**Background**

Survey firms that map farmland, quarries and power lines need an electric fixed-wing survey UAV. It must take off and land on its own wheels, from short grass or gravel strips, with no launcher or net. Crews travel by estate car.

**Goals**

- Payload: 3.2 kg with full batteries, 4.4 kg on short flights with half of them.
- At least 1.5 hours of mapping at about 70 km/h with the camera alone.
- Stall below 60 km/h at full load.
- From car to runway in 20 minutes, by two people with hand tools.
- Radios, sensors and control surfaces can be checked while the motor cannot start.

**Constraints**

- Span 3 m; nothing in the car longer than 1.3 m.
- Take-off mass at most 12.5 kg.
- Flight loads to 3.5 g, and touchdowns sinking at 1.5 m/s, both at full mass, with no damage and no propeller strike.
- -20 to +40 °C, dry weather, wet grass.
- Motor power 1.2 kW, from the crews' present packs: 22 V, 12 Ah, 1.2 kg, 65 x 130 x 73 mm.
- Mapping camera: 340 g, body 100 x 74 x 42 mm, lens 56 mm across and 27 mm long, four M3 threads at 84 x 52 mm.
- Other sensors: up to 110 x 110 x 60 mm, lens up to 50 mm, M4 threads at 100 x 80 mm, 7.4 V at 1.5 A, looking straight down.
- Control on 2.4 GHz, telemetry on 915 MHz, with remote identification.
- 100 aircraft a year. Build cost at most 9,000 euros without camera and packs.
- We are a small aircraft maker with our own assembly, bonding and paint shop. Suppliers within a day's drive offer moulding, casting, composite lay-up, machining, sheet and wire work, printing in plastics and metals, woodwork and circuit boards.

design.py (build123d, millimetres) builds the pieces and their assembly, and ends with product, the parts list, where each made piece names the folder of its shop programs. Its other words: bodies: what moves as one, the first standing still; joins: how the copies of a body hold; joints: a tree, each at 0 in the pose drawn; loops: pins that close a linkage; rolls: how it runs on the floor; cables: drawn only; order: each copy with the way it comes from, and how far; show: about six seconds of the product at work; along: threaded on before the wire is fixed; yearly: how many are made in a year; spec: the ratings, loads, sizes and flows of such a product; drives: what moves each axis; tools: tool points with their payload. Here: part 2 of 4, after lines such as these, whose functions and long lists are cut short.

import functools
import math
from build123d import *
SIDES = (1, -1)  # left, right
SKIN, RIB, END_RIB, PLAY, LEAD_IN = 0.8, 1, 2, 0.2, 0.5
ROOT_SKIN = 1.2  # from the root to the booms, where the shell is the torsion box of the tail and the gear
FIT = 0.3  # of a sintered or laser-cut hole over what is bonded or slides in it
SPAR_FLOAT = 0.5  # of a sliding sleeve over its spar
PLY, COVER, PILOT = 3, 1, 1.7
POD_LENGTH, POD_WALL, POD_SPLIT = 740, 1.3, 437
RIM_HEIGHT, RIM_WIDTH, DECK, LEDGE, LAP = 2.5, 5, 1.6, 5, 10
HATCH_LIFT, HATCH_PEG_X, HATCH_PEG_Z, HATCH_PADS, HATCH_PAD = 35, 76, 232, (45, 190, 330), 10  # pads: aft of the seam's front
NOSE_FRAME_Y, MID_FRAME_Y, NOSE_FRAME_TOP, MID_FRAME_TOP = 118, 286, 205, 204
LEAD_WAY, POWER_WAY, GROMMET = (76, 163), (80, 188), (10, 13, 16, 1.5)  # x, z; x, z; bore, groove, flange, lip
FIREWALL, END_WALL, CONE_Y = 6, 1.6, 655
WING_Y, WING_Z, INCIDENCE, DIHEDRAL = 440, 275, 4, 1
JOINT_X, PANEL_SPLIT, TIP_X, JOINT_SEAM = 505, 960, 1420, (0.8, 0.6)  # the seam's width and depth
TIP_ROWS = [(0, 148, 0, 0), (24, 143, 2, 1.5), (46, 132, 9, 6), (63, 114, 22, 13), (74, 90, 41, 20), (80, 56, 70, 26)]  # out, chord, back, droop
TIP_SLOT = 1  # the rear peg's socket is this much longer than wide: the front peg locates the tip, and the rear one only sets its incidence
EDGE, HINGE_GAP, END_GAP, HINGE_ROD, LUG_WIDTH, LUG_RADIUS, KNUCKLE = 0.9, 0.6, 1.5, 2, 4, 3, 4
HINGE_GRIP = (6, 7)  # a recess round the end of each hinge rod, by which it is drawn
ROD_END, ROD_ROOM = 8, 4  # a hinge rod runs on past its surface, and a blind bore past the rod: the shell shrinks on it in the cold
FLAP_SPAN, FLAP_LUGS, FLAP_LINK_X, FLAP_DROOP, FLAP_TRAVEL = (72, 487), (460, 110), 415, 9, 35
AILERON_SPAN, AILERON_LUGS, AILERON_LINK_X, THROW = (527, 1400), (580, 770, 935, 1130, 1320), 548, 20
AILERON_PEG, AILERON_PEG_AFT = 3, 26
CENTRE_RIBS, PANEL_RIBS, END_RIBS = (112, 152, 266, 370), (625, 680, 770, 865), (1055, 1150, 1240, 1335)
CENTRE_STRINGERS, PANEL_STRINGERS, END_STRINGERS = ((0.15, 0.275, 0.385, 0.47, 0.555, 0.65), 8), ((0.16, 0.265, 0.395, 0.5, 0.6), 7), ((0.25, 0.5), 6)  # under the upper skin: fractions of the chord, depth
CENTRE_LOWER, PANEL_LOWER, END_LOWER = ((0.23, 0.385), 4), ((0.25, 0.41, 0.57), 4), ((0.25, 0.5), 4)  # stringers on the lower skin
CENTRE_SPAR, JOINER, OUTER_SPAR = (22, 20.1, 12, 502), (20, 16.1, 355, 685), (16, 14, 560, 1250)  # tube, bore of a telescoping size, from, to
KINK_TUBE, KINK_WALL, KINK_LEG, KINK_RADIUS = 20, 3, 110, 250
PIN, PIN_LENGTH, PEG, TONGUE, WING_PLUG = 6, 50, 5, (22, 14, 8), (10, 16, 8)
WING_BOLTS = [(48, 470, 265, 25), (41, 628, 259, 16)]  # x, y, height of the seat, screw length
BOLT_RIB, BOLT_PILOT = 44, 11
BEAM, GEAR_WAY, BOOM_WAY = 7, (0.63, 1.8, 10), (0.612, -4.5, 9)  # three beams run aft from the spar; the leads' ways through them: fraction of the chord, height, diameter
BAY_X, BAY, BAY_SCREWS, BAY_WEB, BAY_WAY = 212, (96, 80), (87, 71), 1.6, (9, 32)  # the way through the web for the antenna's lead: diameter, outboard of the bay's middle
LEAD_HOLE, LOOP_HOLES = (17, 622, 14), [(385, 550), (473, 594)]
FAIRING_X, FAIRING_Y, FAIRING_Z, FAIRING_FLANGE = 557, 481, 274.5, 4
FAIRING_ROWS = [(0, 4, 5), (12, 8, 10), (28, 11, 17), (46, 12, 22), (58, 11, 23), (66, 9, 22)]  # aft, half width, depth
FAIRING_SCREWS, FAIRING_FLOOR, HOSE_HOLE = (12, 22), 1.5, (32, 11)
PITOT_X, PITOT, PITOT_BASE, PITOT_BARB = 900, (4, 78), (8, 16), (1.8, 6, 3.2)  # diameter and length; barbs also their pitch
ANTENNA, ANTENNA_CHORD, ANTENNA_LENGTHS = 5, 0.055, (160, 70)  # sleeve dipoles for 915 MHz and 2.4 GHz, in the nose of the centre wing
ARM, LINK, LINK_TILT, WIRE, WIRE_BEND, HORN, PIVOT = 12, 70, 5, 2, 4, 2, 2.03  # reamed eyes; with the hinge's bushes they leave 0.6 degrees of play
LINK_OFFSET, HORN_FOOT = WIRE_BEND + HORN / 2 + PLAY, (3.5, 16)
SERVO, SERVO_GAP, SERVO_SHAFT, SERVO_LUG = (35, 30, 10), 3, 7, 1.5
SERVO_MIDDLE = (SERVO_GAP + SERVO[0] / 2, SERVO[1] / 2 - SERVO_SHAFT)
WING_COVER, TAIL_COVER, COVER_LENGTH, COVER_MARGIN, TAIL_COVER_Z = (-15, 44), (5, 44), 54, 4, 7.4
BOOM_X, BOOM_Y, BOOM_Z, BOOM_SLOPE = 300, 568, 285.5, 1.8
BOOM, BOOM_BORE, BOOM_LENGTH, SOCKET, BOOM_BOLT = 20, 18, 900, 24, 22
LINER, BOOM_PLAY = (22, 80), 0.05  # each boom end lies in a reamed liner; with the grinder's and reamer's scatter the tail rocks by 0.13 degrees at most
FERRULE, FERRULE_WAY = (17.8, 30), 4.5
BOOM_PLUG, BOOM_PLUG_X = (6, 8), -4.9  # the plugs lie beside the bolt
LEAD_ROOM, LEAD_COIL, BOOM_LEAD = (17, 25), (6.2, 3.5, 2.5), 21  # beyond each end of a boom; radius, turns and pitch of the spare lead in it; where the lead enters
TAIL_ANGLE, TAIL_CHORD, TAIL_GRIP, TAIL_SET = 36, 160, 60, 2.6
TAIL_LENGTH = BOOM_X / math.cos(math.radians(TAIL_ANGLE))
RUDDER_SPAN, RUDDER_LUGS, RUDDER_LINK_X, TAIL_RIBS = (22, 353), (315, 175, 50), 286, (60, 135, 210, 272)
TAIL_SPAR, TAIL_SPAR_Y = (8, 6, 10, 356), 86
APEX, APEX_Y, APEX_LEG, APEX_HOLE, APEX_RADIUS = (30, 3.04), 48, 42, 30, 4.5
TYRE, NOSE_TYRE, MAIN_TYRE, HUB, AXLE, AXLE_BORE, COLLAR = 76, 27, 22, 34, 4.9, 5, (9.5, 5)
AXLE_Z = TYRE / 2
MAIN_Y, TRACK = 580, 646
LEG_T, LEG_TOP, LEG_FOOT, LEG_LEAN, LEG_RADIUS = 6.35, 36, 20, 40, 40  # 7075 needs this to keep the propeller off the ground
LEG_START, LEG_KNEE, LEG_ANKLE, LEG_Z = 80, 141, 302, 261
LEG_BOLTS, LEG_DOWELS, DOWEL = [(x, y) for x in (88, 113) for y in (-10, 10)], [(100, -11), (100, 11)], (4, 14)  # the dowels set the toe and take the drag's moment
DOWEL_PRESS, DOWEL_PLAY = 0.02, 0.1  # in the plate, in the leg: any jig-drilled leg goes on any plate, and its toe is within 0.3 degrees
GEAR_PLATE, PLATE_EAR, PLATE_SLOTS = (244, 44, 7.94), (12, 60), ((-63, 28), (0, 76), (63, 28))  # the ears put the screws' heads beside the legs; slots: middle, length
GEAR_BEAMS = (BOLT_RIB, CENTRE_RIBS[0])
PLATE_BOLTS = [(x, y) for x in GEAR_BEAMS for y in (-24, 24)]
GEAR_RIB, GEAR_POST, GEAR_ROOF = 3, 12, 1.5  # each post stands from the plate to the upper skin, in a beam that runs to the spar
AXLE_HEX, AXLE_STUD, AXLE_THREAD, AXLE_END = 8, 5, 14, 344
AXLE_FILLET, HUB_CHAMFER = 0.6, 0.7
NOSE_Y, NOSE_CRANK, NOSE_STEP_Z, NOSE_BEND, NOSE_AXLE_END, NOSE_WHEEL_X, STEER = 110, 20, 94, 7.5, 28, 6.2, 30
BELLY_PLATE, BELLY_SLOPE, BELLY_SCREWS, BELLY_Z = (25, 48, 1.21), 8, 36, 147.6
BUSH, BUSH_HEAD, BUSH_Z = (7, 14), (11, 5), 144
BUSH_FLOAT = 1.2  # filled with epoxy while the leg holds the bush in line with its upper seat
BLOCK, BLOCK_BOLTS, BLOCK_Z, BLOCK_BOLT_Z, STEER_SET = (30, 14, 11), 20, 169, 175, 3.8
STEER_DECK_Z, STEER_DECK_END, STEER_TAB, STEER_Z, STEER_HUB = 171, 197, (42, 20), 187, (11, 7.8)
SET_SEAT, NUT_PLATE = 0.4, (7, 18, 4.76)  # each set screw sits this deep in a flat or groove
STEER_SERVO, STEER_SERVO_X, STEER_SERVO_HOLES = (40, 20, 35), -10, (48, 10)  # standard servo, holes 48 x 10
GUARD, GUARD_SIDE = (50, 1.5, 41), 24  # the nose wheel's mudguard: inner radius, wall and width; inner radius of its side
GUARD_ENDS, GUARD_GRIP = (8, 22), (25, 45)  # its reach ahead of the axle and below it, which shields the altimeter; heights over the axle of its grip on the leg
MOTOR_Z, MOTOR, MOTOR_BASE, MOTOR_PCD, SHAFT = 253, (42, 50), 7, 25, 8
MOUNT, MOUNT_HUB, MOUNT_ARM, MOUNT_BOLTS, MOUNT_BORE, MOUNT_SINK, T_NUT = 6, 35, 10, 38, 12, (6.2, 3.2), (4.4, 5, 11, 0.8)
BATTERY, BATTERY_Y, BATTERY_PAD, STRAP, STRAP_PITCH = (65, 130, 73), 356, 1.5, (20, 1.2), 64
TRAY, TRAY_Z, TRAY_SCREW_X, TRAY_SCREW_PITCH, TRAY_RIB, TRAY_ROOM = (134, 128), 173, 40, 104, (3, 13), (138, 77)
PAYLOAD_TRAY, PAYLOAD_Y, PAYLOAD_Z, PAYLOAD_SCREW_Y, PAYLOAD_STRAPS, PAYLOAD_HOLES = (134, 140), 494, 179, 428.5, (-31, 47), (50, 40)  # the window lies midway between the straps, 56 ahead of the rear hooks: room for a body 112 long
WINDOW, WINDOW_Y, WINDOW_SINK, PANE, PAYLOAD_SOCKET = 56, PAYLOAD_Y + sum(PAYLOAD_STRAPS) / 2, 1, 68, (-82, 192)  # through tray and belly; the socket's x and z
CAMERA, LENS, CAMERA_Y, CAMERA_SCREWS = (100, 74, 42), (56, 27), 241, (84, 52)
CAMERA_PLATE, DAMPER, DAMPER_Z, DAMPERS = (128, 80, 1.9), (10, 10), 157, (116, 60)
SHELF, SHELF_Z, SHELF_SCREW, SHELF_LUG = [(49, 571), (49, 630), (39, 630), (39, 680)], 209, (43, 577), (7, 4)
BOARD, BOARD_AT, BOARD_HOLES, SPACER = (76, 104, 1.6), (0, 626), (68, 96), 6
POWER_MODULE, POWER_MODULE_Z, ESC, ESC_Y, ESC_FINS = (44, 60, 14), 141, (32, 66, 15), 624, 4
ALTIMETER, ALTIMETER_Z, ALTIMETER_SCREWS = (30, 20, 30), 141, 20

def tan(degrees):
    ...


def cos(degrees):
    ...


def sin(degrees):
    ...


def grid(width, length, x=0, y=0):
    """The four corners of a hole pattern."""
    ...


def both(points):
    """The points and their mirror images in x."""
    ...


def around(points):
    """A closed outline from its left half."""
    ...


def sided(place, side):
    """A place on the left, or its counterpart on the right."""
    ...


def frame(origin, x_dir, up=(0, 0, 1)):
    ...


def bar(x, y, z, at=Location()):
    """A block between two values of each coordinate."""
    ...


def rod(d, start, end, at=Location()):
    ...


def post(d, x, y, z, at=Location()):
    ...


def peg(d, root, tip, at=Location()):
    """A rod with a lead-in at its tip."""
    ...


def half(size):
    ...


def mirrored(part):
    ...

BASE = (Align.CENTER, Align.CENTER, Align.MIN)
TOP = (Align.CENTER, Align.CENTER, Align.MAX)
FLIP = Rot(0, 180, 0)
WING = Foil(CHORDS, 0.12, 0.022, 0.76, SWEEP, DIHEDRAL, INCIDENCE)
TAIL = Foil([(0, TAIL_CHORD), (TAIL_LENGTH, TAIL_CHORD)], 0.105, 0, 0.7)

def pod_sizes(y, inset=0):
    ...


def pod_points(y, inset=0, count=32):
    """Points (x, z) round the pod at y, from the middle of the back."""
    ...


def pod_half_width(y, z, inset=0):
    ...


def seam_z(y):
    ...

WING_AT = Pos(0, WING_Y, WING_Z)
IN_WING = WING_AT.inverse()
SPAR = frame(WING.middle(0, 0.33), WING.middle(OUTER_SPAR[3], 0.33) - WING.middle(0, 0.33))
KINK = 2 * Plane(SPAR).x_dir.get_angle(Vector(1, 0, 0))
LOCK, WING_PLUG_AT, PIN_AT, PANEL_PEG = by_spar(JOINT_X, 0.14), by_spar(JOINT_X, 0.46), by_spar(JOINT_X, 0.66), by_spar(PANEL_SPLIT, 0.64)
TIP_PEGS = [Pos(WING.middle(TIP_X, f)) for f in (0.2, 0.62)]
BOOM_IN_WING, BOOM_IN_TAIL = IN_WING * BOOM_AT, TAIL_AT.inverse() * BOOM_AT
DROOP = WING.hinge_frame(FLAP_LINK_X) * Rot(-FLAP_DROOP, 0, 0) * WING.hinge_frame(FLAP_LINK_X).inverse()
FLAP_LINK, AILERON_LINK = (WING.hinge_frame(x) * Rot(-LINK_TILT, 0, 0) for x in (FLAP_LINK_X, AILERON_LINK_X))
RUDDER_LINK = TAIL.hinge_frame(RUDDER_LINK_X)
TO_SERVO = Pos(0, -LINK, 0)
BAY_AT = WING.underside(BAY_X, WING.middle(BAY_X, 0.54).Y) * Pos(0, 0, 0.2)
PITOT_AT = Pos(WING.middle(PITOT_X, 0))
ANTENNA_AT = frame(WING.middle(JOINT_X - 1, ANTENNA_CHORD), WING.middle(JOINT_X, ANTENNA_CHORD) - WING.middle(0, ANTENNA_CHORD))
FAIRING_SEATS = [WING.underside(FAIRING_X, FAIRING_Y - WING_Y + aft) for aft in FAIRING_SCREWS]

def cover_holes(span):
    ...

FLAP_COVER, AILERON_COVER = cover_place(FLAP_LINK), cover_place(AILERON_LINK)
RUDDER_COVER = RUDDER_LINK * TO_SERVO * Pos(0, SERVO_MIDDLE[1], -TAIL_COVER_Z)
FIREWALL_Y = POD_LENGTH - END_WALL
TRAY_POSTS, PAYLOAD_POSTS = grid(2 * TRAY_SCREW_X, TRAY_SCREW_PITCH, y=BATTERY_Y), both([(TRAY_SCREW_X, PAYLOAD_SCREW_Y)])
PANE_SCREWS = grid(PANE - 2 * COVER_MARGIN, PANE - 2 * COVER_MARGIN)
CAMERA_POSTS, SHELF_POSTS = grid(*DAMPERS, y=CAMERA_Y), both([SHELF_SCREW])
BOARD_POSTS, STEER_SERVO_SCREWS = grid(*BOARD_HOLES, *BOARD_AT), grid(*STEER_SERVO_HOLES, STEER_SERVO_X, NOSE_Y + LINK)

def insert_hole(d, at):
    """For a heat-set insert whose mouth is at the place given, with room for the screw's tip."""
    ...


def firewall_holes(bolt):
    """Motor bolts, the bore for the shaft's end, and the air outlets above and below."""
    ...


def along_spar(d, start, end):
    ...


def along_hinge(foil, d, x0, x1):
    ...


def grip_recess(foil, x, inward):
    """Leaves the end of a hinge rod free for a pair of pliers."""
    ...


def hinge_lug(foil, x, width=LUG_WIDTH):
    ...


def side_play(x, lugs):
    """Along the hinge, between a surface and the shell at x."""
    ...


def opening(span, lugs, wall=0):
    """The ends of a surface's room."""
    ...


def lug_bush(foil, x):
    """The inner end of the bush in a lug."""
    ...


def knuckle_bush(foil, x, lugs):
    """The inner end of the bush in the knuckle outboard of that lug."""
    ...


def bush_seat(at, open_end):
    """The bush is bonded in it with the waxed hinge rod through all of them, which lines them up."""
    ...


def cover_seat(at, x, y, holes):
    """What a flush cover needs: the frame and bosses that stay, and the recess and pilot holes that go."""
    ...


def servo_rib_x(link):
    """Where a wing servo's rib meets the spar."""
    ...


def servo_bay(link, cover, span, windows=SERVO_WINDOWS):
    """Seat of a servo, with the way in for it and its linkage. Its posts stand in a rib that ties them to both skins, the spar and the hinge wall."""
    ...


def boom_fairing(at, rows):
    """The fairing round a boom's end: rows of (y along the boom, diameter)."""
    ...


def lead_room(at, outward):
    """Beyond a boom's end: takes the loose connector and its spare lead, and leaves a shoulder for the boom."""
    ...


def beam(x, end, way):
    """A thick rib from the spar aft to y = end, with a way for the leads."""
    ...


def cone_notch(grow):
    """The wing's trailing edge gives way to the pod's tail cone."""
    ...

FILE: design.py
@functools.cache
def make_centre_wing_left():
    boom, plate_top = BOOM_IN_WING, LEG_Z + GEAR_PLATE[2]
    socket_end = WING.hinge(BOOM_X).Y - boom.position.Y
    socket = boom_fairing(boom, [(-54, 4), (-34, 19), (-6, SOCKET), (socket_end, SOCKET)])
    servo_stay, servo_go = servo_bay(FLAP_LINK, FLAP_COVER, WING_COVER)
    servo_notch = bar((-2, SERVO_GAP + SERVO[0] + 1), half(SERVO[1] + 1 + 2 * RIB), half(SERVO[2] + 1), FLAP_LINK * TO_SERVO * Pos(0, SERVO_MIDDLE[1], 0))  # through the stringers' whole thickness
    bay_stay, bay_go = cover_seat(BAY_AT, half(BAY[0]), half(BAY[1]), grid(*BAY_SCREWS))
    bay_ribs, web_at, bonded = CENTRE_RIBS[1:3], CENTRE_STRINGERS[0][2], BOLT_RIB + 8
    pocket = lambda x, length, width, grow: bar(half(length + 2 * grow), half(width + 2 * (FIT + grow)), (240, plate_top + grow), IN_WING * Pos(x, MAIN_Y, 0))
    channel = lambda grow: pocket(0, 2 * (LEG_KNEE + 4), GEAR_PLATE[1], grow).fuse(*[pocket(x, PLATE_EAR[0] + 5, PLATE_EAR[1], grow) for x in GEAR_BEAMS])
    web = frame(WING.middle(BAY_X, web_at), WING.middle(BAY_X + 1, web_at) - WING.middle(BAY_X, web_at))
    bay_web = bar((bay_ribs[0] + RIB / 2 - BAY_X, bay_ribs[1] + RIB / 2 - BAY_X), half(BAY_WEB), half(60), web).cut(rod(BAY_WAY[0], (BAY_WAY[1], -5, -8.5), (BAY_WAY[1], 5, -8.5), web))
    plate_bolts = [IN_WING * Pos(x, MAIN_Y + y, plate_top) * FLIP for x, y in PLATE_BOLTS]
    with BuildPart() as room:
        add(WING.body(-1, JOINT_X - 1e-3, SKIN))
        add(bar((-5, BOOM_X), (-20, 300), half(100)).cut(WING.body(-8, BOOM_X + 3, ROOT_SKIN)), mode=Mode.SUBTRACT)
        add([WING.cove(*opening(FLAP_SPAN, FLAP_LUGS, RIB), SKIN), cone_notch(RIB), channel(GEAR_ROOF)], mode=Mode.SUBTRACT)
        add([WING.rib(-2, END_RIB + 2, [(0.13, 0.14)]), WING.rib(JOINT_X - END_RIB, END_RIB + 1, []), *[WING.rib(x, RIB) for x in CENTRE_RIBS[1:]]], mode=Mode.SUBTRACT)
        add([beam(BOLT_RIB, WING_BOLTS[1][1] - WING_Y, GEAR_WAY), beam(GEAR_BEAMS[1], WING.hinge(0).Y - 10, GEAR_WAY), beam(BOOM_X, WING.hinge(BOOM_X).Y, BOOM_WAY)], mode=Mode.SUBTRACT)
        add(WING.rib(BOLT_RIB - GEAR_RIB / 2, GEAR_RIB, [(0.21, 0.08)]) & bar(half(200), (WING_BOLTS[0][1] - WING_Y, SPAR.position.Y), half(100)), mode=Mode.SUBTRACT)  # ties the front wing bolt to the spar
        add([WING.rib(GEAR_BEAMS[1] - END_RIB / 2, END_RIB, [(0.15, 0.16), (GEAR_WAY[0], 0.07)]), bay_web], mode=Mode.SUBTRACT)  # the web closes the torsion box ahead of the bay
        add([along_spar(CENTRE_SPAR[0] + 2.4, *span) for span in [(-3, bonded), (JOINT_X - 24, JOINT_X + 3), *[(x - 4, x + 5) for x in (*CENTRE_RIBS, BOOM_X, servo_rib_x(FLAP_LINK))]]], mode=Mode.SUBTRACT)
        add([*[stringer.cut(servo_notch) for stringer in WING.stringers(0, JOINT_X - 1, *CENTRE_STRINGERS)], *WING.stringers(BOOM_X, JOINT_X - 1, *CENTRE_LOWER, skin=-1)], mode=Mode.SUBTRACT)
        add([rod(ANTENNA + 2.4, (a - JOINT_X, 0, 0), (b - JOINT_X, 0, 0), ANTENNA_AT) for a, b in ((JOINT_X - 24, JOINT_X + 3), (CENTRE_RIBS[3] - 3, CENTRE_RIBS[3] + 6))], mode=Mode.SUBTRACT)
        add([socket, WING.rib(BOOM_X - END_RIB / 2, END_RIB, [(0.13, 0.14), (BOOM_WAY[0], 0.1)]), post(8, 0, BOOM_BOLT, (-30, 0), boom)], mode=Mode.SUBTRACT)
        add([post(14, x, y, (240, z + 3), IN_WING).fuse(post(11, x, y, (240, 310), IN_WING)) for x, y, z, _ in WING_BOLTS], mode=Mode.SUBTRACT)
        add([post(GEAR_POST, 0, 0, (-40, 0), at) for at in plate_bolts], mode=Mode.SUBTRACT)
        add([bar((-TONGUE[0] - 2, 3), half(TONGUE[1] + 3), half(TONGUE[2] + 3), LOCK), post(10, -TONGUE[0] / 2, 0, (-20, 0), LOCK)], mode=Mode.SUBTRACT)
        add([rod(PIN + 2.4, (-PIN_LENGTH / 2 - 2, 0, 0), (3, 0, 0), PIN_AT), bar((-8, 3), half(WING_PLUG[1] + 3), half(WING_PLUG[2] + 3), WING_PLUG_AT)], mode=Mode.SUBTRACT)
        add([along_hinge(WING, 5, FLAP_SPAN[0] - ROD_END - ROD_ROOM - 1.5, FLAP_SPAN[0]), along_hinge(WING, HINGE_GRIP[0] + 2, FLAP_SPAN[1], JOINT_X - 0.5), *servo_stay, *bay_stay], mode=Mode.SUBTRACT)
    with BuildPart() as wing:
        add(WING.body(0, JOINT_X))
        add(bar((JOINT_X - JOINT_SEAM[0], JOINT_X + 1), (-20, 300), half(100)).cut(WING.body(JOINT_X - 3, JOINT_X + 2, JOINT_SEAM[1])), mode=Mode.SUBTRACT)
        add([WING.cove(*opening(FLAP_SPAN, FLAP_LUGS)), cone_notch(0), channel(0)], mode=Mode.SUBTRACT)
        add([socket, post(7, 0, BOOM_BOLT, (0, SOCKET / 2 + 0.4), boom)])
        add([*[hinge_lug(WING, x) for x in FLAP_LUGS], hinge_lug(WING, BOOM_X, BOOM)])
        add(room.part, mode=Mode.SUBTRACT)
        add([along_spar(CENTRE_SPAR[0] + FIT, -3, bonded + 2), along_spar(CENTRE_SPAR[0] + SPAR_FLOAT, bonded + 1, JOINT_X + 3)], mode=Mode.SUBTRACT)  # bonded in the root's sleeve only
        add([rod(HINGE_ROD + PLAY, (-ROD_ROOM, 0, 0), (JOINT_X, 0, 0), WING.hinge_frame(FLAP_SPAN[0] - ROD_END)), grip_recess(WING, JOINT_X, -1)], mode=Mode.SUBTRACT)
        add([*[bush_seat(lug_bush(WING, x), 1) for x in FLAP_LUGS], rod(ANTENNA + FIT, (-ANTENNA_LENGTHS[0], 0, 0), (3, 0, 0), ANTENNA_AT)], mode=Mode.SUBTRACT)
        add([rod(LINER[0] + FIT, (0, 0, 0), (0, 120, 0), boom), lead_room(boom, -1), rod(6, (0, -BOOM_LEAD, -4), (-16, -BOOM_LEAD, -4), boom)], mode=Mode.SUBTRACT)
        add([post(3.4, 0, BOOM_BOLT, (-15, 20), boom), post(4, 0, BOOM_BOLT, (-30, -13.5), boom), post(5.5, 0, BOOM_BOLT, (-30, -17.5), boom)], mode=Mode.SUBTRACT)
        for x, y, z, length in WING_BOLTS:
            add([post(BOLT_PILOT + 0.8, x, y, (240, z), IN_WING), post(4.5, x, y, (240, 310), IN_WING), post(8, x, y, (z + length - 6, 310), IN_WING)], mode=Mode.SUBTRACT)
        add([insert_hole(5, at) for at in plate_bolts], mode=Mode.SUBTRACT)
        add([bar((-TONGUE[0] - 0.5, 3), half(TONGUE[1] + 0.6), (-TONGUE[2] / 2, TONGUE[2] / 2 + 0.4), LOCK), post(3.4, -TONGUE[0] / 2, 0, (-20, 0), LOCK), post(7, -TONGUE[0] / 2, 0, (-20, -8), LOCK)], mode=Mode.SUBTRACT)
        add([rod(PIN + FIT, (-PIN_LENGTH / 2 - 0.5, 0, 0), (3, 0, 0), PIN_AT), bar((-9, 3), half(WING_PLUG[1] + FIT), half(WING_PLUG[2] + FIT), WING_PLUG_AT)], mode=Mode.SUBTRACT)
        add([*servo_go, *bay_go], mode=Mode.SUBTRACT)
        with BuildSketch(Plane(BAY_AT)):
            RectangleRounded(BAY[0] - 8, BAY[1] - 8, 1)
            with Locations(*grid(*BAY_SCREWS)):
                Circle(4.5, mode=Mode.SUBTRACT)
        extrude(amount=5, mode=Mode.SUBTRACT)
        add([post(LEAD_HOLE[2], *LEAD_HOLE[:2], (250, 262), IN_WING), *[post(6, x, y, (255, 272), IN_WING) for x, y in LOOP_HOLES]], mode=Mode.SUBTRACT)
    return wing.part


def make_centre_wing_right():
    return mirrored(make_centre_wing_left())


def wing_panel(sensors):
    """The outer panel's inner length; the left one carries the pitot probe and the antenna fairing."""
    servo_stay, servo_go = servo_bay(AILERON_LINK, AILERON_COVER, WING_COVER)
    tube, bonded = lambda x: JOINER[0] if x < JOINER[3] else OUTER_SPAR[0], JOINT_X + 30
    with BuildPart() as tongue:
        add(bar((-TONGUE[0], 1), half(TONGUE[1]), half(TONGUE[2])))
        chamfer(tongue.edges().group_by(Axis.X)[0], 2 * LEAD_IN)
    with BuildPart() as room:
        add(WING.body(JOINT_X + 1e-3, PANEL_SPLIT + 1, SKIN))
        add([WING.cove(opening(AILERON_SPAN, AILERON_LUGS, RIB)[0], PANEL_SPLIT + 2, SKIN), *WING.stringers(JOINT_X + 1, PANEL_SPLIT - 1, *PANEL_STRINGERS)], mode=Mode.SUBTRACT)
        add(WING.stringers(PANEL_RIBS[0] + RIB / 2, PANEL_SPLIT - 1, *PANEL_LOWER, skin=-1), mode=Mode.SUBTRACT)
        add([WING.rib(JOINT_X - 1, END_RIB + 1, []), WING.rib(PANEL_SPLIT - END_RIB, END_RIB + 2, [(0.13, 0.12), (0.48, 0.13)]), *[WING.rib(x, RIB) for x in PANEL_RIBS]], mode=Mode.SUBTRACT)
        add([along_spar(tube(a) + 2.4, a, b) for a, b in [(JOINT_X - 3, bonded), (PANEL_SPLIT - 12, PANEL_SPLIT + 4), *[(x - 4, x + 5) for x in (*PANEL_RIBS, servo_rib_x(AILERON_LINK))]]], mode=Mode.SUBTRACT)
        add([rod(PIN + 2.4, (-3, 0, 0), (PIN_LENGTH / 2 + 2, 0, 0), PIN_AT), bar((-3, 8), half(WING_PLUG[1] + 3), half(WING_PLUG[2] + 3), WING_PLUG_AT)], mode=Mode.SUBTRACT)
        add([rod(PEG + 2.4, (-9, 0, 0), (3, 0, 0), PANEL_PEG), along_hinge(WING, HINGE_GRIP[0] + 2, JOINT_X + 0.5, AILERON_SPAN[0]), *servo_stay], mode=Mode.SUBTRACT)
        if sensors:
            add([rod(PITOT_BASE[0] + 2.4, (0, -2, 0), (0, PITOT_BASE[1], 0), PITOT_AT), *[post(5.5, 0, 0, (-1, 7), at) for at in FAIRING_SEATS]], mode=Mode.SUBTRACT)
    with BuildPart() as wing:
        add(WING.body(JOINT_X, PANEL_SPLIT))
        add(WING.cove(opening(AILERON_SPAN, AILERON_LUGS)[0], PANEL_SPLIT + 1), mode=Mode.SUBTRACT)
        add([*[hinge_lug(WING, x) for x in AILERON_LUGS if x < PANEL_SPLIT], LOCK * tongue.part])
        add(room.part, mode=Mode.SUBTRACT)
        add(along_spar(JOINER[0] + FIT, JOINT_X - 3, bonded + 2), mode=Mode.SUBTRACT)  # bonded in the root's sleeve only
        add([along_spar(JOINER[0] + SPAR_FLOAT, bonded + 1, JOINER[3] + 3), along_spar(OUTER_SPAR[0] + SPAR_FLOAT, JOINER[3], PANEL_SPLIT + 5)], mode=Mode.SUBTRACT)
        add([rod(HINGE_ROD + PLAY, (-60, 0, 0), (440, 0, 0), AILERON_LINK), grip_recess(WING, JOINT_X, 1), rod(PEG + FIT, (-7, 0, 0), (3, 0, 0), PANEL_PEG)], mode=Mode.SUBTRACT)
        add([rod(PIN + FIT, (-3, 0, 0), (PIN_LENGTH / 2, 0, 0), PIN_AT), bar((-3, 9), half(WING_PLUG[1] + FIT), half(WING_PLUG[2] + FIT), WING_PLUG_AT)], mode=Mode.SUBTRACT)
        add([insert_hole(3, LOCK * Pos(-TONGUE[0] / 2, 0, -TONGUE[2] / 2) * FLIP), *servo_go, *[bush_seat(lug_bush(WING, x), 1) for x in AILERON_LUGS if x < PANEL_SPLIT]], mode=Mode.SUBTRACT)
        if sensors:
            add([rod(PITOT_BASE[0] + FIT, (0, -5, 0), (0, PITOT_BASE[1] + 1, 0), PITOT_AT), post(HOSE_HOLE[1], FAIRING_X, FAIRING_Y + HOSE_HOLE[0], (260, 272), IN_WING)], mode=Mode.SUBTRACT)
            add([post(PILOT, 0, 0, (-1, 6.2), at) for at in FAIRING_SEATS], mode=Mode.SUBTRACT)
    return wing.part


def make_wing_panel_left():
    return wing_panel(sensors=True)


def make_wing_panel_right():
    return mirrored(wing_panel(sensors=False))


def tip_sockets(d, depth):
    """Round at the tip's front peg, and a slot that points to it at the rear one."""
    front, rear = (at.position for at in TIP_PEGS)
    with BuildPart() as sockets:
        with BuildSketch(Plane(front, rear - front, (-1, 0, 0)).offset(-3)):
            Circle(d / 2)
            with Locations(((rear - front).length, 0)):
                SlotOverall(d + TIP_SLOT, d)
        extrude(amount=depth + 3)
    return sockets.solids()


@functools.cache
def make_wing_end_left():
    with BuildPart() as room:
        add(WING.body(PANEL_SPLIT - 1, TIP_X + 1, SKIN))
        add([WING.cove(PANEL_SPLIT - 2, opening(AILERON_SPAN, AILERON_LUGS, RIB)[1], SKIN), *WING.stringers(PANEL_SPLIT + 1, END_RIBS[2] + RIB / 2, *END_STRINGERS)], mode=Mode.SUBTRACT)
        add(WING.stringers(PANEL_SPLIT + 1, END_RIBS[2] + RIB / 2, *END_LOWER, skin=-1), mode=Mode.SUBTRACT)
        add([WING.rib(PANEL_SPLIT - 2, END_RIB + 2, [(0.13, 0.12), (0.48, 0.13)]), WING.rib(TIP_X - END_RIB, END_RIB + 2, [(0.41, 0.22)]), *[WING.rib(x, RIB) for x in END_RIBS]], mode=Mode.SUBTRACT)
        add([along_spar(OUTER_SPAR[0] + 2.4, a, b) for a, b in [(PANEL_SPLIT - 4, PANEL_SPLIT + 12), *[(x - 4, x + 5) for x in END_RIBS[:2]]]], mode=Mode.SUBTRACT)
        add([along_hinge(WING, 5, AILERON_SPAN[1], TIP_X - 7), *tip_sockets(PEG + 2.4, 9)], mode=Mode.SUBTRACT)
    with BuildPart() as wing:
        add(WING.body(PANEL_SPLIT, TIP_X))
        add(WING.cove(PANEL_SPLIT - 1, opening(AILERON_SPAN, AILERON_LUGS)[1]), mode=Mode.SUBTRACT)
        add([*[hinge_lug(WING, x) for x in AILERON_LUGS if x > PANEL_SPLIT], peg(PEG, (1, 0, 0), (-6, 0, 0), PANEL_PEG)])
        add(room.part, mode=Mode.SUBTRACT)
        add([along_spar(OUTER_SPAR[0] + SPAR_FLOAT, PANEL_SPLIT - 5, OUTER_SPAR[3] + 5), along_hinge(WING, HINGE_ROD + PLAY, PANEL_SPLIT, TIP_X - 2 * END_RIB)], mode=Mode.SUBTRACT)  # the long hinge rod's bore goes through its boss
        add([*tip_sockets(PEG + FIT, 7), *[bush_seat(lug_bush(WING, x), 1) for x in AILERON_LUGS if x > PANEL_SPLIT]], mode=Mode.SUBTRACT)
    return wing.part


def make_wing_end_right():
    return mirrored(make_wing_end_left())


@functools.cache
def make_wing_tip_left():
    sections = lambda rows, inset: [WING.section(TIP_X + out, inset, chord).moved(Pos(WING.point(0, back, -droop))) for out, chord, back, droop in rows]
    with BuildPart() as tip:
        add(Solid.make_loft(sections(TIP_ROWS, 0)))
        room = Solid.make_loft(sections([(-1, *TIP_ROWS[0][1:]), *TIP_ROWS[1:-2]], 1.3))
        add(room.cut(WING.rib(TIP_X - 2, END_RIB + 2, [(0.41, 0.22)])), mode=Mode.SUBTRACT)
        add([peg(PEG, (1, 0, 0), (-6, 0, 0), at) for at in TIP_PEGS])
    return tip.part


def make_wing_tip_right():
    return mirrored(make_wing_tip_left())

def control_surface(foil, x0, x1, lugs, link=None, boom=None):
    """A hollow surface with a knuckle beside each hinge lug, a slot for its horn, and a trough where a boom passes over it."""
    own = [x for x in lugs if x0 < x < x1]
    slots = [(x, LUG_WIDTH + 2 * side_play(x, lugs)) for x in own] + ([(BOOM_X, SOCKET + 3)] if boom else [])
    slot = lambda x, width, grow: bar(half(width + 2 * KNUCKLE * grow / RIB), (-15, LUG_RADIUS + 0.7 + grow), half(30), foil.hinge_frame(x))
    trough = lambda grow: rod(BOOM + 2 + 2 * grow, (0, 70, 0), (0, 170, 0), boom)

    def window(x):
        """Both ends are open behind the hinge, so that a lance blows the powder out from end to end."""
        at, radius = foil.hinge_frame(x), foil.nose_radius(x)
        middle, end = LUG_RADIUS + radius, AILERON_PEG_AFT - AILERON_PEG if x == PANEL_SPLIT else 90
        room = rod(2 * radius, (-9, middle, 0), (9, middle, 0), at).fuse(bar(half(16), (middle + 0.5, end), half(30), at))
        return foil.surface(x - 4, x + 4, max(SKIN + 0.6, radius / 4)) & room

    with BuildPart() as room:
        add(foil.surface(x0 + END_RIB, x1 - END_RIB, SKIN))
        add([slot(x, width, RIB) for x, width in slots], mode=Mode.SUBTRACT)
        if link:
            add(bar(half(HORN + 4), (-15, 18), half(30), link), mode=Mode.SUBTRACT)
        if boom:
            add(trough(RIB), mode=Mode.SUBTRACT)
    with BuildPart() as surface:
        add(foil.surface(x0, x1))
        add([slot(x, width, 0) for x, width in slots], mode=Mode.SUBTRACT)
        if boom:
            add(trough(0), mode=Mode.SUBTRACT)
        add([window(x) for x in (x0, x1)], mode=Mode.SUBTRACT)
        add(room.part, mode=Mode.SUBTRACT)
        add([along_hinge(foil, HINGE_ROD + FIT, x0 - 1, x1 + 1), *[bush_seat(knuckle_bush(foil, x, lugs), -1) for x in own]], mode=Mode.SUBTRACT)
        if link:
            add([bar(half(HORN + FIT), (HORN_FOOT[0] - FIT / 2, HORN_FOOT[1] + FIT / 2), (-20, 1), link), bar(half(HORN + FIT), (-3.2, 4), (-20, -5), link)], mode=Mode.SUBTRACT)
    return surface.part


@functools.cache
def make_flap_left():
    return control_surface(WING, *FLAP_SPAN, FLAP_LUGS, DROOP.inverse() * FLAP_LINK, BOOM_IN_WING)


def make_flap_right():
    return mirrored(make_flap_left())


AILERON_PEG_AT = Pos(WING.middle(PANEL_SPLIT, WING.hinge_at + AILERON_PEG_AFT / WING.chord(PANEL_SPLIT)))


@functools.cache
def make_aileron_left():
    with BuildPart() as aileron:
        add(control_surface(WING, AILERON_SPAN[0], PANEL_SPLIT, AILERON_LUGS, AILERON_LINK))
        add(rod(AILERON_PEG + FIT, (-4, 0, 0), (1, 0, 0), AILERON_PEG_AT), mode=Mode.SUBTRACT)
    return aileron.part


def make_aileron_right():
    return mirrored(make_aileron_left())


@functools.cache
def make_aileron_end_left():
    with BuildPart() as aileron:
        add(control_surface(WING, PANEL_SPLIT, AILERON_SPAN[1], AILERON_LUGS))
        add(peg(AILERON_PEG, (1, 0, 0), (-3, 0, 0), AILERON_PEG_AT))
    return aileron.part


def make_aileron_end_right():
    return mirrored(make_aileron_end_left())


@functools.cache
def make_ruddervator_left():
    return control_surface(TAIL, *RUDDER_SPAN, RUDDER_LUGS, RUDDER_LINK)


def make_ruddervator_right():
    return mirrored(make_ruddervator_left())


@functools.cache
def make_tail_left():
    boom = BOOM_IN_TAIL * Pos(0, BOOM_LENGTH, 0)
    mouth, back, bonded = -LINER[1], TAIL_CHORD - TAIL_GRIP + 6, TAIL_SPAR[3] - 14
    socket = boom_fairing(boom, [(back, 3), (back - 35, 16), (16, SOCKET), (mouth, SOCKET)])
    mitre = Plane((0, 0, 0), (0, 1, 0), (cos(TAIL_ANGLE), 0, sin(TAIL_ANGLE)))
    servo_stay, servo_go = servo_bay(RUDDER_LINK, RUDDER_COVER, TAIL_COVER, ())
    windows = [(0.15, 0.14), (0.37, 0.18)]
    on_spar = lambda d, a, b: rod(d, (a, TAIL_SPAR_Y, 0), (b, TAIL_SPAR_Y, 0))
    with BuildPart() as room:
        add(TAIL.body(-12, TAIL_LENGTH - END_RIB, SKIN))
        split(bisect_by=mitre.offset(END_RIB), keep=Keep.TOP)
        add([TAIL.cove(*opening(RUDDER_SPAN, RUDDER_LUGS, RIB), SKIN), socket], mode=Mode.SUBTRACT)
        add([bar((TAIL_LENGTH - 17, TAIL_LENGTH), (TAIL_SPAR_Y + 12, TAIL_CHORD), half(30)), *[TAIL.rib(x, RIB, windows) for x in TAIL_RIBS]], mode=Mode.SUBTRACT)
        add([bar((-12, APEX_LEG + 2), half(APEX[0] + 3), (-4.5, 3), Pos(0, APEX_Y, 0)), post(10, APEX_HOLE, APEX_Y, (-12, 12)), bar((-12, 12), half(APEX[0] + 3), (-12, 0), Pos(0, APEX_Y, 0))], mode=Mode.SUBTRACT)
        add([on_spar(TAIL_SPAR[0] + 2.4, a, b) for a, b in [(-12, 22), (bonded, TAIL_LENGTH)]], mode=Mode.SUBTRACT)
        add([along_hinge(TAIL, HINGE_GRIP[0] + 2, -12, RUDDER_SPAN[0]), *servo_stay], mode=Mode.SUBTRACT)
    with BuildPart() as tail:
        add(TAIL.body(-12, TAIL_LENGTH))
        split(bisect_by=mitre, keep=Keep.TOP)
        add(TAIL.cove(*opening(RUDDER_SPAN, RUDDER_LUGS)), mode=Mode.SUBTRACT)
        add([socket, post(8, 0, -BOOM_BOLT, half(SOCKET + 0.8), boom), *[hinge_lug(TAIL, x) for x in RUDDER_LUGS]])
        add(room.part, mode=Mode.SUBTRACT)
        add([rod(LINER[0] + FIT, (0, mouth - 1, 0), (0, 0, 0), boom), lead_room(boom, 1), post(3.4, 0, -BOOM_BOLT, half(30), boom), *[bush_seat(lug_bush(TAIL, x), 1) for x in RUDDER_LUGS]], mode=Mode.SUBTRACT)
        add(rod(6, (TAIL_LENGTH - 2, TAIL_GRIP + BOOM_LEAD - 0.5, -4.5), (TAIL_LENGTH - 15, TAIL_GRIP + BOOM_LEAD - 4, -2.8)), mode=Mode.SUBTRACT)  # the servo's lead
        add([on_spar(TAIL_SPAR[0] + SPAR_FLOAT, -12, bonded - 1), on_spar(TAIL_SPAR[0] + FIT, bonded - 2, TAIL_SPAR[3])], mode=Mode.SUBTRACT)  # bonded in the sleeve at the boom only
        add([along_hinge(TAIL, HINGE_ROD + PLAY, -12, RUDDER_SPAN[1] + ROD_END + ROD_ROOM), grip_recess(TAIL, 0, 1)], mode=Mode.SUBTRACT)
        add([bar((-12, APEX_LEG + 0.5), half(APEX[0] + 0.4), (-APEX[1] / 2, APEX[1] / 2 + 0.3), Pos(0, APEX_Y, 0)), bar((-12, 7), half(APEX[0] + 0.4), (-3.6, 0), Pos(0, APEX_Y, 0))], mode=Mode.SUBTRACT)
        add([post(3.4, APEX_HOLE, APEX_Y, (-12, 5)), post(7, APEX_HOLE, APEX_Y, (-12, -4.5)), rod(6, (-12, 20, 0), (8, 20, 0)), *servo_go], mode=Mode.SUBTRACT)
    return tail.part


def make_tail_right():
    return mirrored(make_tail_left())


FAIRING_AT = Pos(FAIRING_X, FAIRING_Y, FAIRING_Z)
ANTENNA_Z = -19


def make_antenna_fairing():
    def blister(rows, inset):
        with BuildPart() as body:
            for aft, width, depth in rows:
                with BuildSketch(Plane.XZ.offset(-aft)):
                    Ellipse(width - inset, depth + 1 - inset)
            loft()
        return body.part

    end, wing = FAIRING_ROWS[-1][0], FAIRING_AT.inverse() * WING_AT
    with BuildPart() as room:
        add(blister(FAIRING_ROWS, 1.2) & bar(half(30), (3, end - 2), half(60)))
        add([post(7, 0, 0, (-20, 10), wing * at) for at in FAIRING_SEATS], mode=Mode.SUBTRACT)
    with BuildPart() as flange:
        with BuildSketch() as outline:
            Polygon(*around([(width + FAIRING_FLANGE, aft or -FAIRING_FLANGE) for aft, width, _ in FAIRING_ROWS]), align=None)
            fillet(outline.vertices(), FAIRING_FLANGE)
        extrude(amount=-15)
        add(WING.body(JOINT_X, PANEL_SPLIT, -SKIN).moved(wing), mode=Mode.INTERSECT)
    with BuildPart() as fairing:
        add([blister(FAIRING_ROWS, 0), flange.part])
        add(room.part, mode=Mode.SUBTRACT)
        split(bisect_by=Plane.XY.offset(2), keep=Keep.BOTTOM)
        add(WING.body(JOINT_X, PANEL_SPLIT).moved(wing), mode=Mode.SUBTRACT)
        add([post(d, 0, 0, (-20, top), wing * at) for at in FAIRING_SEATS for d, top in ((2.5, 1), (4.8, -FAIRING_FLOOR))], mode=Mode.SUBTRACT)
        add(rod(4 + FIT, (0, end - 4, ANTENNA_Z + 1), (0, end + 1, ANTENNA_Z + 1)), mode=Mode.SUBTRACT)
    return fairing.part


def make_mudguard():
    """Its origin is in the middle of the nose wheel, and x runs aft. One side reaches to the leg; the other is open, so that the wheel comes off."""
    (inner, wall, width), (ahead, below) = GUARD, GUARD_ENDS
    side, leg, slot = (width - wall) / 2, NOSE_CRANK + NOSE_WHEEL_X, (AXLE + FIT) / 2

    def hood(radius, thick):
        middle = radius + thick / 2
        return strip([(-ahead, middle), (middle, middle), (middle, -below)], radius, thick)

    with BuildPart() as guard:
        extrude(hood(inner, wall), amount=width / 2, both=True)
        extrude(hood(GUARD_SIDE, inner + wall / 2 - GUARD_SIDE).moved(Pos(0, side, 0)), amount=wall / 2, both=True)
        add(bar((-3, 5), (side, leg + slot + 2), GUARD_GRIP))
        add([post(2 * slot, 0, leg, half(100)), bar((-5, 0), (leg - slot, leg + slot), half(100))], mode=Mode.SUBTRACT)  # slides on the leg from behind
    return guard.part


# ---------------------------------------------------------------- frames, trays and covers, cut from sheet

def pod_outline(y, inset):
    points = pod_points(y, inset, 48)
    with BuildSketch() as outline:
        with BuildLine():
            for k in range(0, 48, 2):
                ThreePointArc(points[k], points[k + 1], points[(k + 2) % 48])
        make_face()
    return outline.sketch


def make_nose_bulkhead():
    with BuildPart() as bulkhead:
        with BuildSketch():
            add(pod_outline(NOSE_FRAME_Y, POD_WALL + PLAY))
            with Locations((0, NOSE_FRAME_TOP)):
                Rectangle(240, 100, align=BASE[1:], mode=Mode.SUBTRACT)
            with Locations((0, STEER_Z - 6)):  # the steering link and the key of its set screw pass
                RectangleRounded(48, 60, 4, align=BASE[1:], mode=Mode.SUBTRACT)
            with Locations((0, BELLY_Z + 9)):
                RectangleRounded(BELLY_PLATE[0] + 7, 30, 2, align=TOP[1:], mode=Mode.SUBTRACT)
            with Locations(*both([(STEER_TAB[0], STEER_DECK_Z - PLY / 2)])):
                Rectangle(STEER_TAB[1] + FIT, PLY + FIT, mode=Mode.SUBTRACT)
            with Locations(*both([(47, STEER_Z + 1)])):
                SlotOverall(30, 16, mode=Mode.SUBTRACT)
            with Locations(*both([(BLOCK_BOLTS / 2, BLOCK_BOLT_Z)])):
                Circle(1.7, mode=Mode.SUBTRACT)
        extrude(amount=PLY)
    return bulkhead.part


def make_mid_bulkhead():
    with BuildPart() as bulkhead:
        with BuildSketch():
            add(pod_outline(MID_FRAME_Y, POD_WALL + 2 * PLAY))
            with Locations((0, MID_FRAME_TOP)):
                Rectangle(240, 100, align=BASE[1:], mode=Mode.SUBTRACT)
            with Locations((0, PAYLOAD_Z + 2)):  # cooling air passes under the batteries
                RectangleRounded(2 * TRAY_SCREW_X + 30, 60, 3, align=TOP[1:], mode=Mode.SUBTRACT)
            with Locations((0, pod_sizes(MID_FRAME_Y, POD_WALL)[1] + TRAY_RIB[1] + 1)):  # and the frame passes over the belly's ribs on its way in
                Rectangle(240, 60, align=TOP[1:], mode=Mode.SUBTRACT)
            with Locations(*both([LEAD_WAY, POWER_WAY])):
                Circle(GROMMET[1] / 2, mode=Mode.SUBTRACT)
        extrude(amount=PLY)
    return bulkhead.part


def make_wing_bulkhead():
    with BuildPart() as bulkhead:
        with BuildSketch():
            add(pod_outline(POD_SPLIT, 2 * (POD_WALL + PLAY)))
            with Locations((0, WING_Z - 6)):
                Rectangle(240, 100, align=BASE[1:], mode=Mode.SUBTRACT)
            with Locations((0, PAYLOAD_Z)):  # the payload tray lies on the sill, and its load passes
                RectangleRounded(*TRAY_ROOM, 2, align=BASE[1:], mode=Mode.SUBTRACT)
            with Locations(*both([(40, 157)])):  # cooling air
                SlotOverall(40, 16, mode=Mode.SUBTRACT)
            with Locations(*both([LEAD_WAY])):
                Circle(GROMMET[1] / 2, mode=Mode.SUBTRACT)
            with Locations(*both([(pod_half_width(POD_SPLIT, seam_z(POD_SPLIT)), seam_z(POD_SPLIT) + 0.5)])):  # the pod's rim passes
                Rectangle(2 * (RIM_WIDTH + 3), RIM_HEIGHT + DECK + 1.5, mode=Mode.SUBTRACT)
            with Locations(*both([(HATCH_PEG_X, HATCH_PEG_Z)])):
                RectangleRounded(PEG + 2 * FIT, 8.8, 2, mode=Mode.SUBTRACT)
            with Locations(*both([(ALTIMETER_SCREWS / 2, ALTIMETER_Z + ALTIMETER[2] / 2)])):
                Circle(1.7, mode=Mode.SUBTRACT)
            with Locations(PAYLOAD_SOCKET):
                Rectangle(WING_PLUG[2] + FIT, WING_PLUG[1] + FIT, mode=Mode.SUBTRACT)
        extrude(amount=PLY)
    return bulkhead.part


def make_firewall():
    with BuildPart() as firewall:
        with BuildSketch():
            with Locations((0, -MOTOR_Z)):
                add(pod_outline(FIREWALL_Y, POD_WALL + PLAY))
            add(firewall_holes(T_NUT[0]), mode=Mode.SUBTRACT)
        extrude(amount=FIREWALL)
    return firewall.part


def make_steering_deck():
    front = NOSE_FRAME_Y + PLY
    edge = [(pod_half_width(y, STEER_DECK_Z - PLY, POD_WALL + PLAY), y) for y in (front, (front + STEER_DECK_END) / 2, STEER_DECK_END)]
    with BuildPart() as deck:
        with BuildSketch():
            with BuildLine():
                left, right = ThreePointArc(*edge), ThreePointArc(*[(-x, y) for x, y in edge])
                Line(left @ 0, right @ 0)
                Line(left @ 1, right @ 1)
            make_face()
            with Locations(*both([(STEER_TAB[0], front)])):
                Rectangle(STEER_TAB[1], 2 * PLY)
            with Locations((STEER_SERVO_X, NOSE_Y + LINK)):
                Rectangle(STEER_SERVO[0] + 0.6, STEER_SERVO[1] + 0.6, mode=Mode.SUBTRACT)
            with Locations(*STEER_SERVO_SCREWS):
                Circle(1.7, mode=Mode.SUBTRACT)
            with Locations((-22, 145)):
                RectangleRounded(72, 28, 8, mode=Mode.SUBTRACT)
            with Locations((-62, NOSE_Y + LINK - 1)):
                Circle(11, mode=Mode.SUBTRACT)
        extrude(amount=PLY)
    return deck.part


def make_nut_plate():
    """Bonded under the deck, so that the steering servo is changed from above."""
    with BuildPart() as plate:
        with BuildSketch():
            RectangleRounded(*NUT_PLATE[:2], 1.5)
        extrude(amount=NUT_PLATE[2])
        with Locations(*[(0, y, NUT_PLATE[2]) for y in half(STEER_SERVO_HOLES[1])]):
            Hole(1.5)  # M3
    return plate.part


TRAY_SCREWS = [(x, y - BATTERY_Y) for x, y in TRAY_POSTS]


def tray_outline(size, stations):
    with BuildSketch() as outline:
        RectangleRounded(*size, 6)
        with Locations(*[(0, y) for y in stations]):
            with GridLocations(size[0], 0, 2, 1):  # notches that keep a strap in its place
                Rectangle(size[0] - 2 * BATTERY[0], STRAP[0] + 2, mode=Mode.SUBTRACT)
    return outline.sketch


def make_battery_tray():
    with BuildPart() as tray:
        with BuildSketch():
            add(tray_outline(TRAY, (*half(STRAP_PITCH), 0)))
            with GridLocations(58, STRAP_PITCH / 2, 2, 3):
                SlotOverall(44, 18, mode=Mode.SUBTRACT)
        extrude(amount=PLY)
        with Locations(*[(x, y, PLY) for x, y in TRAY_SCREWS]):
            CounterSinkHole(1.7, 3.4, counter_sink_angle=90)
    return tray.part


def make_payload_tray():
    """With the packs out and its two screws undone, it slides forward with its load and lifts out through the hatch."""
    with BuildPart() as tray:
        with BuildSketch():
            add(tray_outline(PAYLOAD_TRAY, PAYLOAD_STRAPS))
            with Locations(*[(x, y - PAYLOAD_Y) for x, y in PAYLOAD_POSTS]):
                Circle(1.7, mode=Mode.SUBTRACT)
            with Locations((0, WINDOW_Y - PAYLOAD_Y)):  # for the payload's lens and its own M4 screws
                Circle(WINDOW / 2, mode=Mode.SUBTRACT)
                with GridLocations(*PAYLOAD_HOLES, 3, 3):
                    Circle(2.25, mode=Mode.SUBTRACT)
        extrude(amount=PLY)
    return tray.part


def make_avionics_shelf():
    with BuildPart() as shelf:
        with BuildSketch() as outline:
            Polygon(*around(SHELF), align=None)
            fillet(outline.vertices(), 3)
            with Locations(*SHELF_POSTS, *BOARD_POSTS):
                Circle(1.7, mode=Mode.SUBTRACT)
            with Locations(*both([(ESC[0] / 2 + STRAP[1] / 2, ESC_Y - 6)])):
                Rectangle(3, STRAP[0] + 2, mode=Mode.SUBTRACT)
            with Locations((0, SHELF[-1][1] - 14)):
                SlotOverall(BOARD[0] - 26, 14, mode=Mode.SUBTRACT)
            with Locations((0, ESC_Y)):
                SlotOverall(ESC[1] - 18, ESC[0] - 16, rotation=90, mode=Mode.SUBTRACT)
        extrude(amount=PLY)
    return shelf.part


def make_servo_cover():
    with BuildPart() as cover:
        with BuildSketch():
            with Locations((sum(WING_COVER) / 2, 0)):
                RectangleRounded(WING_COVER[1] - WING_COVER[0], COVER_LENGTH, COVER_MARGIN)
            with Locations(*cover_holes(WING_COVER)):
                Circle(1.2, mode=Mode.SUBTRACT)
            with Locations((-LINK_OFFSET, COVER_LENGTH / 2)):  # the pushrod leaves here
                SlotOverall(COVER_LENGTH, 3.6, rotation=90, mode=Mode.SUBTRACT)
        extrude(amount=COVER)
    return cover.part


def make_tail_servo_cover():
    with BuildPart() as cover:
        with BuildSketch():
            with Locations((sum(TAIL_COVER) / 2, 0)):
                RectangleRounded(TAIL_COVER[1] - TAIL_COVER[0], COVER_LENGTH, COVER_MARGIN)
            with Locations(*cover_holes(TAIL_COVER)):
                Circle(1.2, mode=Mode.SUBTRACT)
        extrude(amount=COVER)
    return cover.part


def make_bay_cover():
    with BuildPart() as cover:
        with BuildSketch():
            RectangleRounded(*BAY, COVER_MARGIN)
            with Locations(*grid(*BAY_SCREWS)):
                Circle(1.2, mode=Mode.SUBTRACT)
        extrude(amount=COVER)
    return cover.part


def make_payload_pane():
    """It keeps the nose wheel's spray out, and comes off for a thermal camera."""
    with BuildPart() as pane:
        with BuildSketch():
            RectangleRounded(PANE, PANE, COVER_MARGIN)
            with Locations(*PANE_SCREWS):
                Circle(1.2, mode=Mode.SUBTRACT)
        extrude(amount=COVER)
    return pane.part


def make_horn():
    with BuildPart() as horn:
        with BuildSketch():
            with BuildLine():
                eye = CenterArc((0, -ARM), 2.8, 135, 165)
                Polyline(eye @ 1, (HORN_FOOT[1], -6), (HORN_FOOT[1], 1), (HORN_FOOT[0], 1), (HORN_FOOT[0], -5.5), eye @ 0)
            make_face()
        extrude(amount=HORN)
        with Locations((0, -ARM, HORN)):
            Hole(PIVOT / 2)
    return horn.part


def make_camera_plate():
    with BuildPart() as plate:
        with BuildSketch():
            RectangleRounded(*CAMERA_PLATE[:2], 8)
            Circle(LENS[0] / 2 + 2, mode=Mode.SUBTRACT)
            with Locations(*grid(*DAMPERS), *grid(*CAMERA_SCREWS)):
                Circle(1.7, mode=Mode.SUBTRACT)
            with Locations(*both([(47, 0)])):
                SlotOverall(38, 18, rotation=90, mode=Mode.SUBTRACT)
        extrude(amount=CAMERA_PLATE[2])
    return plate.part


def make_belly_plate():
    with BuildPart() as plate:
        with BuildSketch():
            SlotOverall(BELLY_PLATE[1], BELLY_PLATE[0], rotation=90)
            Circle((BUSH_HEAD[0] + BUSH_FLOAT + FIT) / 2, mode=Mode.SUBTRACT)
            with GridLocations(0, BELLY_SCREWS, 1, 2):
                Circle(1.7, mode=Mode.SUBTRACT)
        extrude(amount=BELLY_PLATE[2])
    return plate.part


def make_gear_plate():
    with BuildPart() as plate:
        with BuildSketch() as outline:
            RectangleRounded(*GEAR_PLATE[:2], 1.5)
            with Locations(*both([(x, 0) for x in GEAR_BEAMS])):
                RectangleRounded(*PLATE_EAR, 4)
            fillet([v for v in outline.vertices() for x in GEAR_BEAMS if math.isclose(abs(v.Y), GEAR_PLATE[1] / 2) and math.isclose(abs(abs(v.X) - x), PLATE_EAR[0] / 2)], 2)
            with Locations(*both(PLATE_BOLTS)):
                Circle(2.75, mode=Mode.SUBTRACT)
            for x, length in PLATE_SLOTS:
                with Locations((x, 0)):
                    SlotOverall(length, GEAR_PLATE[1] / 2, mode=Mode.SUBTRACT)
        extrude(amount=GEAR_PLATE[2])
        with Locations(*[(x, y, GEAR_PLATE[2]) for x, y in both(LEG_BOLTS)]):
            Hole(2)  # M4
        with Locations(*[(x, y, GEAR_PLATE[2]) for x, y in both(LEG_DOWELS)]):
            Hole((DOWEL[0] - DOWEL_PRESS) / 2)
    return plate.part


# ---------------------------------------------------------------- bent pieces

LEG_AT = Pos(0, MAIN_Y, LEG_Z - LEG_T / 2)
LEG_DROP = (LEG_ANKLE - LEG_KNEE) / tan(LEG_LEAN)
LEG_AXLE = AXLE_Z - LEG_AT.position.Z
LEG_BENDS = (90 - LEG_LEAN, LEG_LEAN)
LEG_SETBACKS = [(LEG_RADIUS + LEG_T / 2) * tan(angle / 2) for angle in LEG_BENDS]
LEG_SLANT = LEG_DROP / cos(LEG_LEAN) - sum(LEG_SETBACKS)


def strip(corners, radius, thickness):
    """The side view of a bent strip whose middle runs through the corners."""
    with BuildSketch(Plane.XZ) as side:
        with BuildLine():
            middle = FilletPolyline(*corners, radius=radius + thickness / 2)
        trace(middle, line_width=thickness)
    return side.sketch


def make_main_leg():
    slant = Plane(Pos(LEG_KNEE, 0, 0) * Rot(0, LEG_BENDS[0], 0) * Pos(LEG_SETBACKS[0], 0, 0))
    with BuildPart() as leg:
        extrude(strip([(LEG_START, 0), (LEG_KNEE, 0), (LEG_ANKLE, -LEG_DROP), (LEG_ANKLE, LEG_AXLE - LEG_FOOT / 2)], LEG_RADIUS, LEG_T), amount=LEG_TOP / 2, both=True)
        with BuildSketch(slant):  # the taper
            Polygon((0, LEG_TOP / 2), (LEG_SLANT, LEG_FOOT / 2), (LEG_SLANT + 80, LEG_FOOT / 2), (LEG_SLANT + 80, LEG_TOP), (0, LEG_TOP), align=None)
            mirror(about=Plane.XZ)
        extrude(amount=60, both=True, mode=Mode.SUBTRACT)
        with BuildSketch(Plane.YZ.offset(LEG_ANKLE)):  # the round foot with the axle's hole
            with Locations((0, LEG_AXLE)):
                Rectangle(LEG_TOP, LEG_TOP, align=TOP[1:])
                Circle(LEG_FOOT / 2, mode=Mode.SUBTRACT)
                Circle((AXLE_STUD + FIT) / 2)
        extrude(amount=LEG_T, both=True, mode=Mode.SUBTRACT)
        with BuildSketch():
            with Locations(*LEG_BOLTS):
                Circle(2.25)
            with Locations(*LEG_DOWELS):
                Circle((DOWEL[0] + DOWEL_PLAY) / 2)
        extrude(amount=LEG_T, both=True, mode=Mode.SUBTRACT)
    return leg.part


APEX_HOLES = [sided(Rot(0, TAIL_ANGLE, 0) * Pos(APEX_HOLE, 0, 0), side) for side in SIDES]


def make_apex_joiner():
    end = (APEX_LEG * cos(TAIL_ANGLE), -APEX_LEG * sin(TAIL_ANGLE))
    with BuildPart() as joiner:
        extrude(strip([(-end[0], end[1]), (0, 0), end], APEX_RADIUS, APEX[1]), amount=APEX[0] / 2, both=True)
        with Locations(*APEX_HOLES):
            Cylinder(1.5, 2 * APEX[1], mode=Mode.SUBTRACT)  # M3
    return joiner.part


def bent(corners, radius, d, bore=0, lead_in=0):
    with BuildPart() as wire:
        with BuildLine():
            path = FilletPolyline(*corners, radius=radius)
        with BuildSketch(Plane(path @ 0, z_dir=path % 0)):
            Circle(d / 2)
            if bore:
                Circle(bore / 2, mode=Mode.SUBTRACT)
        sweep()
        if lead_in:
            chamfer([edge for end in wire.faces().filter_by(GeomType.PLANE) for edge in end.outer_wire().edges()], lead_in)
    return wire.part


NOSE_TOP, COLLAR_Z = STEER_Z + 2, BUSH_Z - 0.1 - COLLAR[1] / 2
NOSE_PATH = [(0, 0, NOSE_TOP), (0, 0, NOSE_STEP_Z), (-NOSE_CRANK, 0, NOSE_STEP_Z), (-NOSE_CRANK, 0, AXLE_Z), (NOSE_AXLE_END, 0, AXLE_Z)]
collar_offset = lambda width: (width + COLLAR[1]) / 2 + PLAY
NOSE_FLATS = [(0, STEER_Z - STEER_SET, 1), (0, COLLAR_Z, -1), *[(NOSE_WHEEL_X + side * collar_offset(NOSE_TYRE), AXLE_Z, 1) for side in SIDES]]  # x, z, facing aft or forward
NOSE_FLAT = 4


def make_nose_leg():
    with BuildPart() as leg:
        add(bent(NOSE_PATH, NOSE_BEND, AXLE, lead_in=LEAD_IN))
        with Locations(*[(x, facing * (AXLE - SET_SEAT), z) for x, z, facing in NOSE_FLATS]):  # flats for the set screws
            Box(NOSE_FLAT, AXLE, NOSE_FLAT, mode=Mode.SUBTRACT)
    return leg.part


PIN_END = 4


def make_pushrod():
    with BuildPart() as pushrod:
        add(bent([(PIN_END, 0, 0), (-LINK_OFFSET, 0, 0), (-LINK_OFFSET, LINK, 0), (PIN_END, LINK, 0)], WIRE_BEND, WIRE))
    return pushrod.part


def make_centre_joiner():
    end = (KINK_LEG * cos(KINK / 2), KINK_LEG * sin(KINK / 2), 0)
    with BuildPart() as joiner:
        add(bent([(-end[0], *end[1:]), (0, 0, 0), end], KINK_RADIUS, KINK_TUBE, KINK_TUBE - 2 * KINK_WALL, LEAD_IN))
    return joiner.part


# ---------------------------------------------------------------- turned and milled pieces

def turned(profile):
    """A solid of revolution about z from its (radius, z) outline."""
    with BuildPart() as body:
        with BuildSketch(Plane.XZ):
            Polygon(*profile, align=None)
        revolve(axis=Axis.Z)
    return body.part


AXLE_AT = Pos(LEG_ANKLE + LEG_T / 2, MAIN_Y, AXLE_Z) * Rot(0, 90, 0)
AXLE_SHOULDER = round((TRACK - MAIN_TYRE) / 2 - PLAY - AXLE_AT.position.X, 1)
AXLE_TIP, AXLE_RELIEF, CHAMFER = round(AXLE_END - AXLE_AT.position.X), (3.8, 1.5), 0.4
AXLE_GROOVE, GROOVE_WIDTH = round(TRACK / 2 + collar_offset(MAIN_TYRE) - AXLE_AT.position.X, 1), 3.15


def make_main_axle():
    with BuildPart() as axle:
        with BuildSketch():
            RegularPolygon(AXLE_HEX / 2, 6, major_radius=False)
        extrude(amount=AXLE_SHOULDER)
        add(turned([(0, 1), (AXLE / 2, 1), (AXLE / 2, AXLE_TIP - CHAMFER), (AXLE / 2 - CHAMFER, AXLE_TIP), (0, AXLE_TIP)]))
        fillet(axle.edges().filter_by(GeomType.CIRCLE).sort_by(Axis.Z)[0], AXLE_FILLET)
        add(turned([(0, 1), (AXLE_RELIEF[0] / 2, 1), (AXLE_RELIEF[0] / 2, -AXLE_RELIEF[1]), (AXLE_STUD / 2, -AXLE_RELIEF[1]), (AXLE_STUD / 2, LEAD_IN - AXLE_THREAD), (AXLE_STUD / 2 - LEAD_IN, -AXLE_THREAD), (0, -AXLE_THREAD)]))  # M5
        add(ring(2 * AXLE, AXLE - 2 * SET_SEAT, *half(GROOVE_WIDTH)).moved(Pos(0, 0, AXLE_GROOVE)), mode=Mode.SUBTRACT)  # for the collar's set screw
    return axle.part


def make_nose_bush():
    with BuildPart() as bush:
        Cylinder(BUSH_HEAD[0] / 2, BUSH_HEAD[1], align=BASE)
        Cylinder(BUSH[0] / 2, BUSH_HEAD[1] + BUSH[1], align=BASE)
        chamfer(bush.edges().filter_by(GeomType.CIRCLE).sort_by(Axis.Z)[-1], CHAMFER)
        with Locations(FLIP):
            CounterSinkHole(AXLE_BORE / 2, AXLE_BORE / 2 + CHAMFER, counter_sink_angle=90)
    return bush.part


def make_boom_ferrule():
    """Solid round the bolt, which would crush the bare tube; the servo's lead and its connector lie beside it."""
    seat, way = (BOOM_PLUG[0] + PLAY) / 2, FERRULE_WAY / 2
    with BuildPart() as ferrule:
        Cylinder(FERRULE[0] / 2, FERRULE[1], align=BASE)
        chamfer(ferrule.edges().filter_by(GeomType.CIRCLE).sort_by(Axis.Z)[-1], CHAMFER)
        with Locations((BOOM_PLUG_X, 0, 0)):
            add(turned([(0, 0), (seat, 0), (seat, BOOM_PLUG[1]), (way, BOOM_PLUG[1] + (seat - way) / tan(59)), (way, FERRULE[1]), (0, FERRULE[1])]), mode=Mode.SUBTRACT)
        with Locations((0, 0, BOOM_BOLT)):
            Cylinder(1.6, BOOM, rotation=(90, 0, 0), mode=Mode.SUBTRACT)
    return ferrule.part
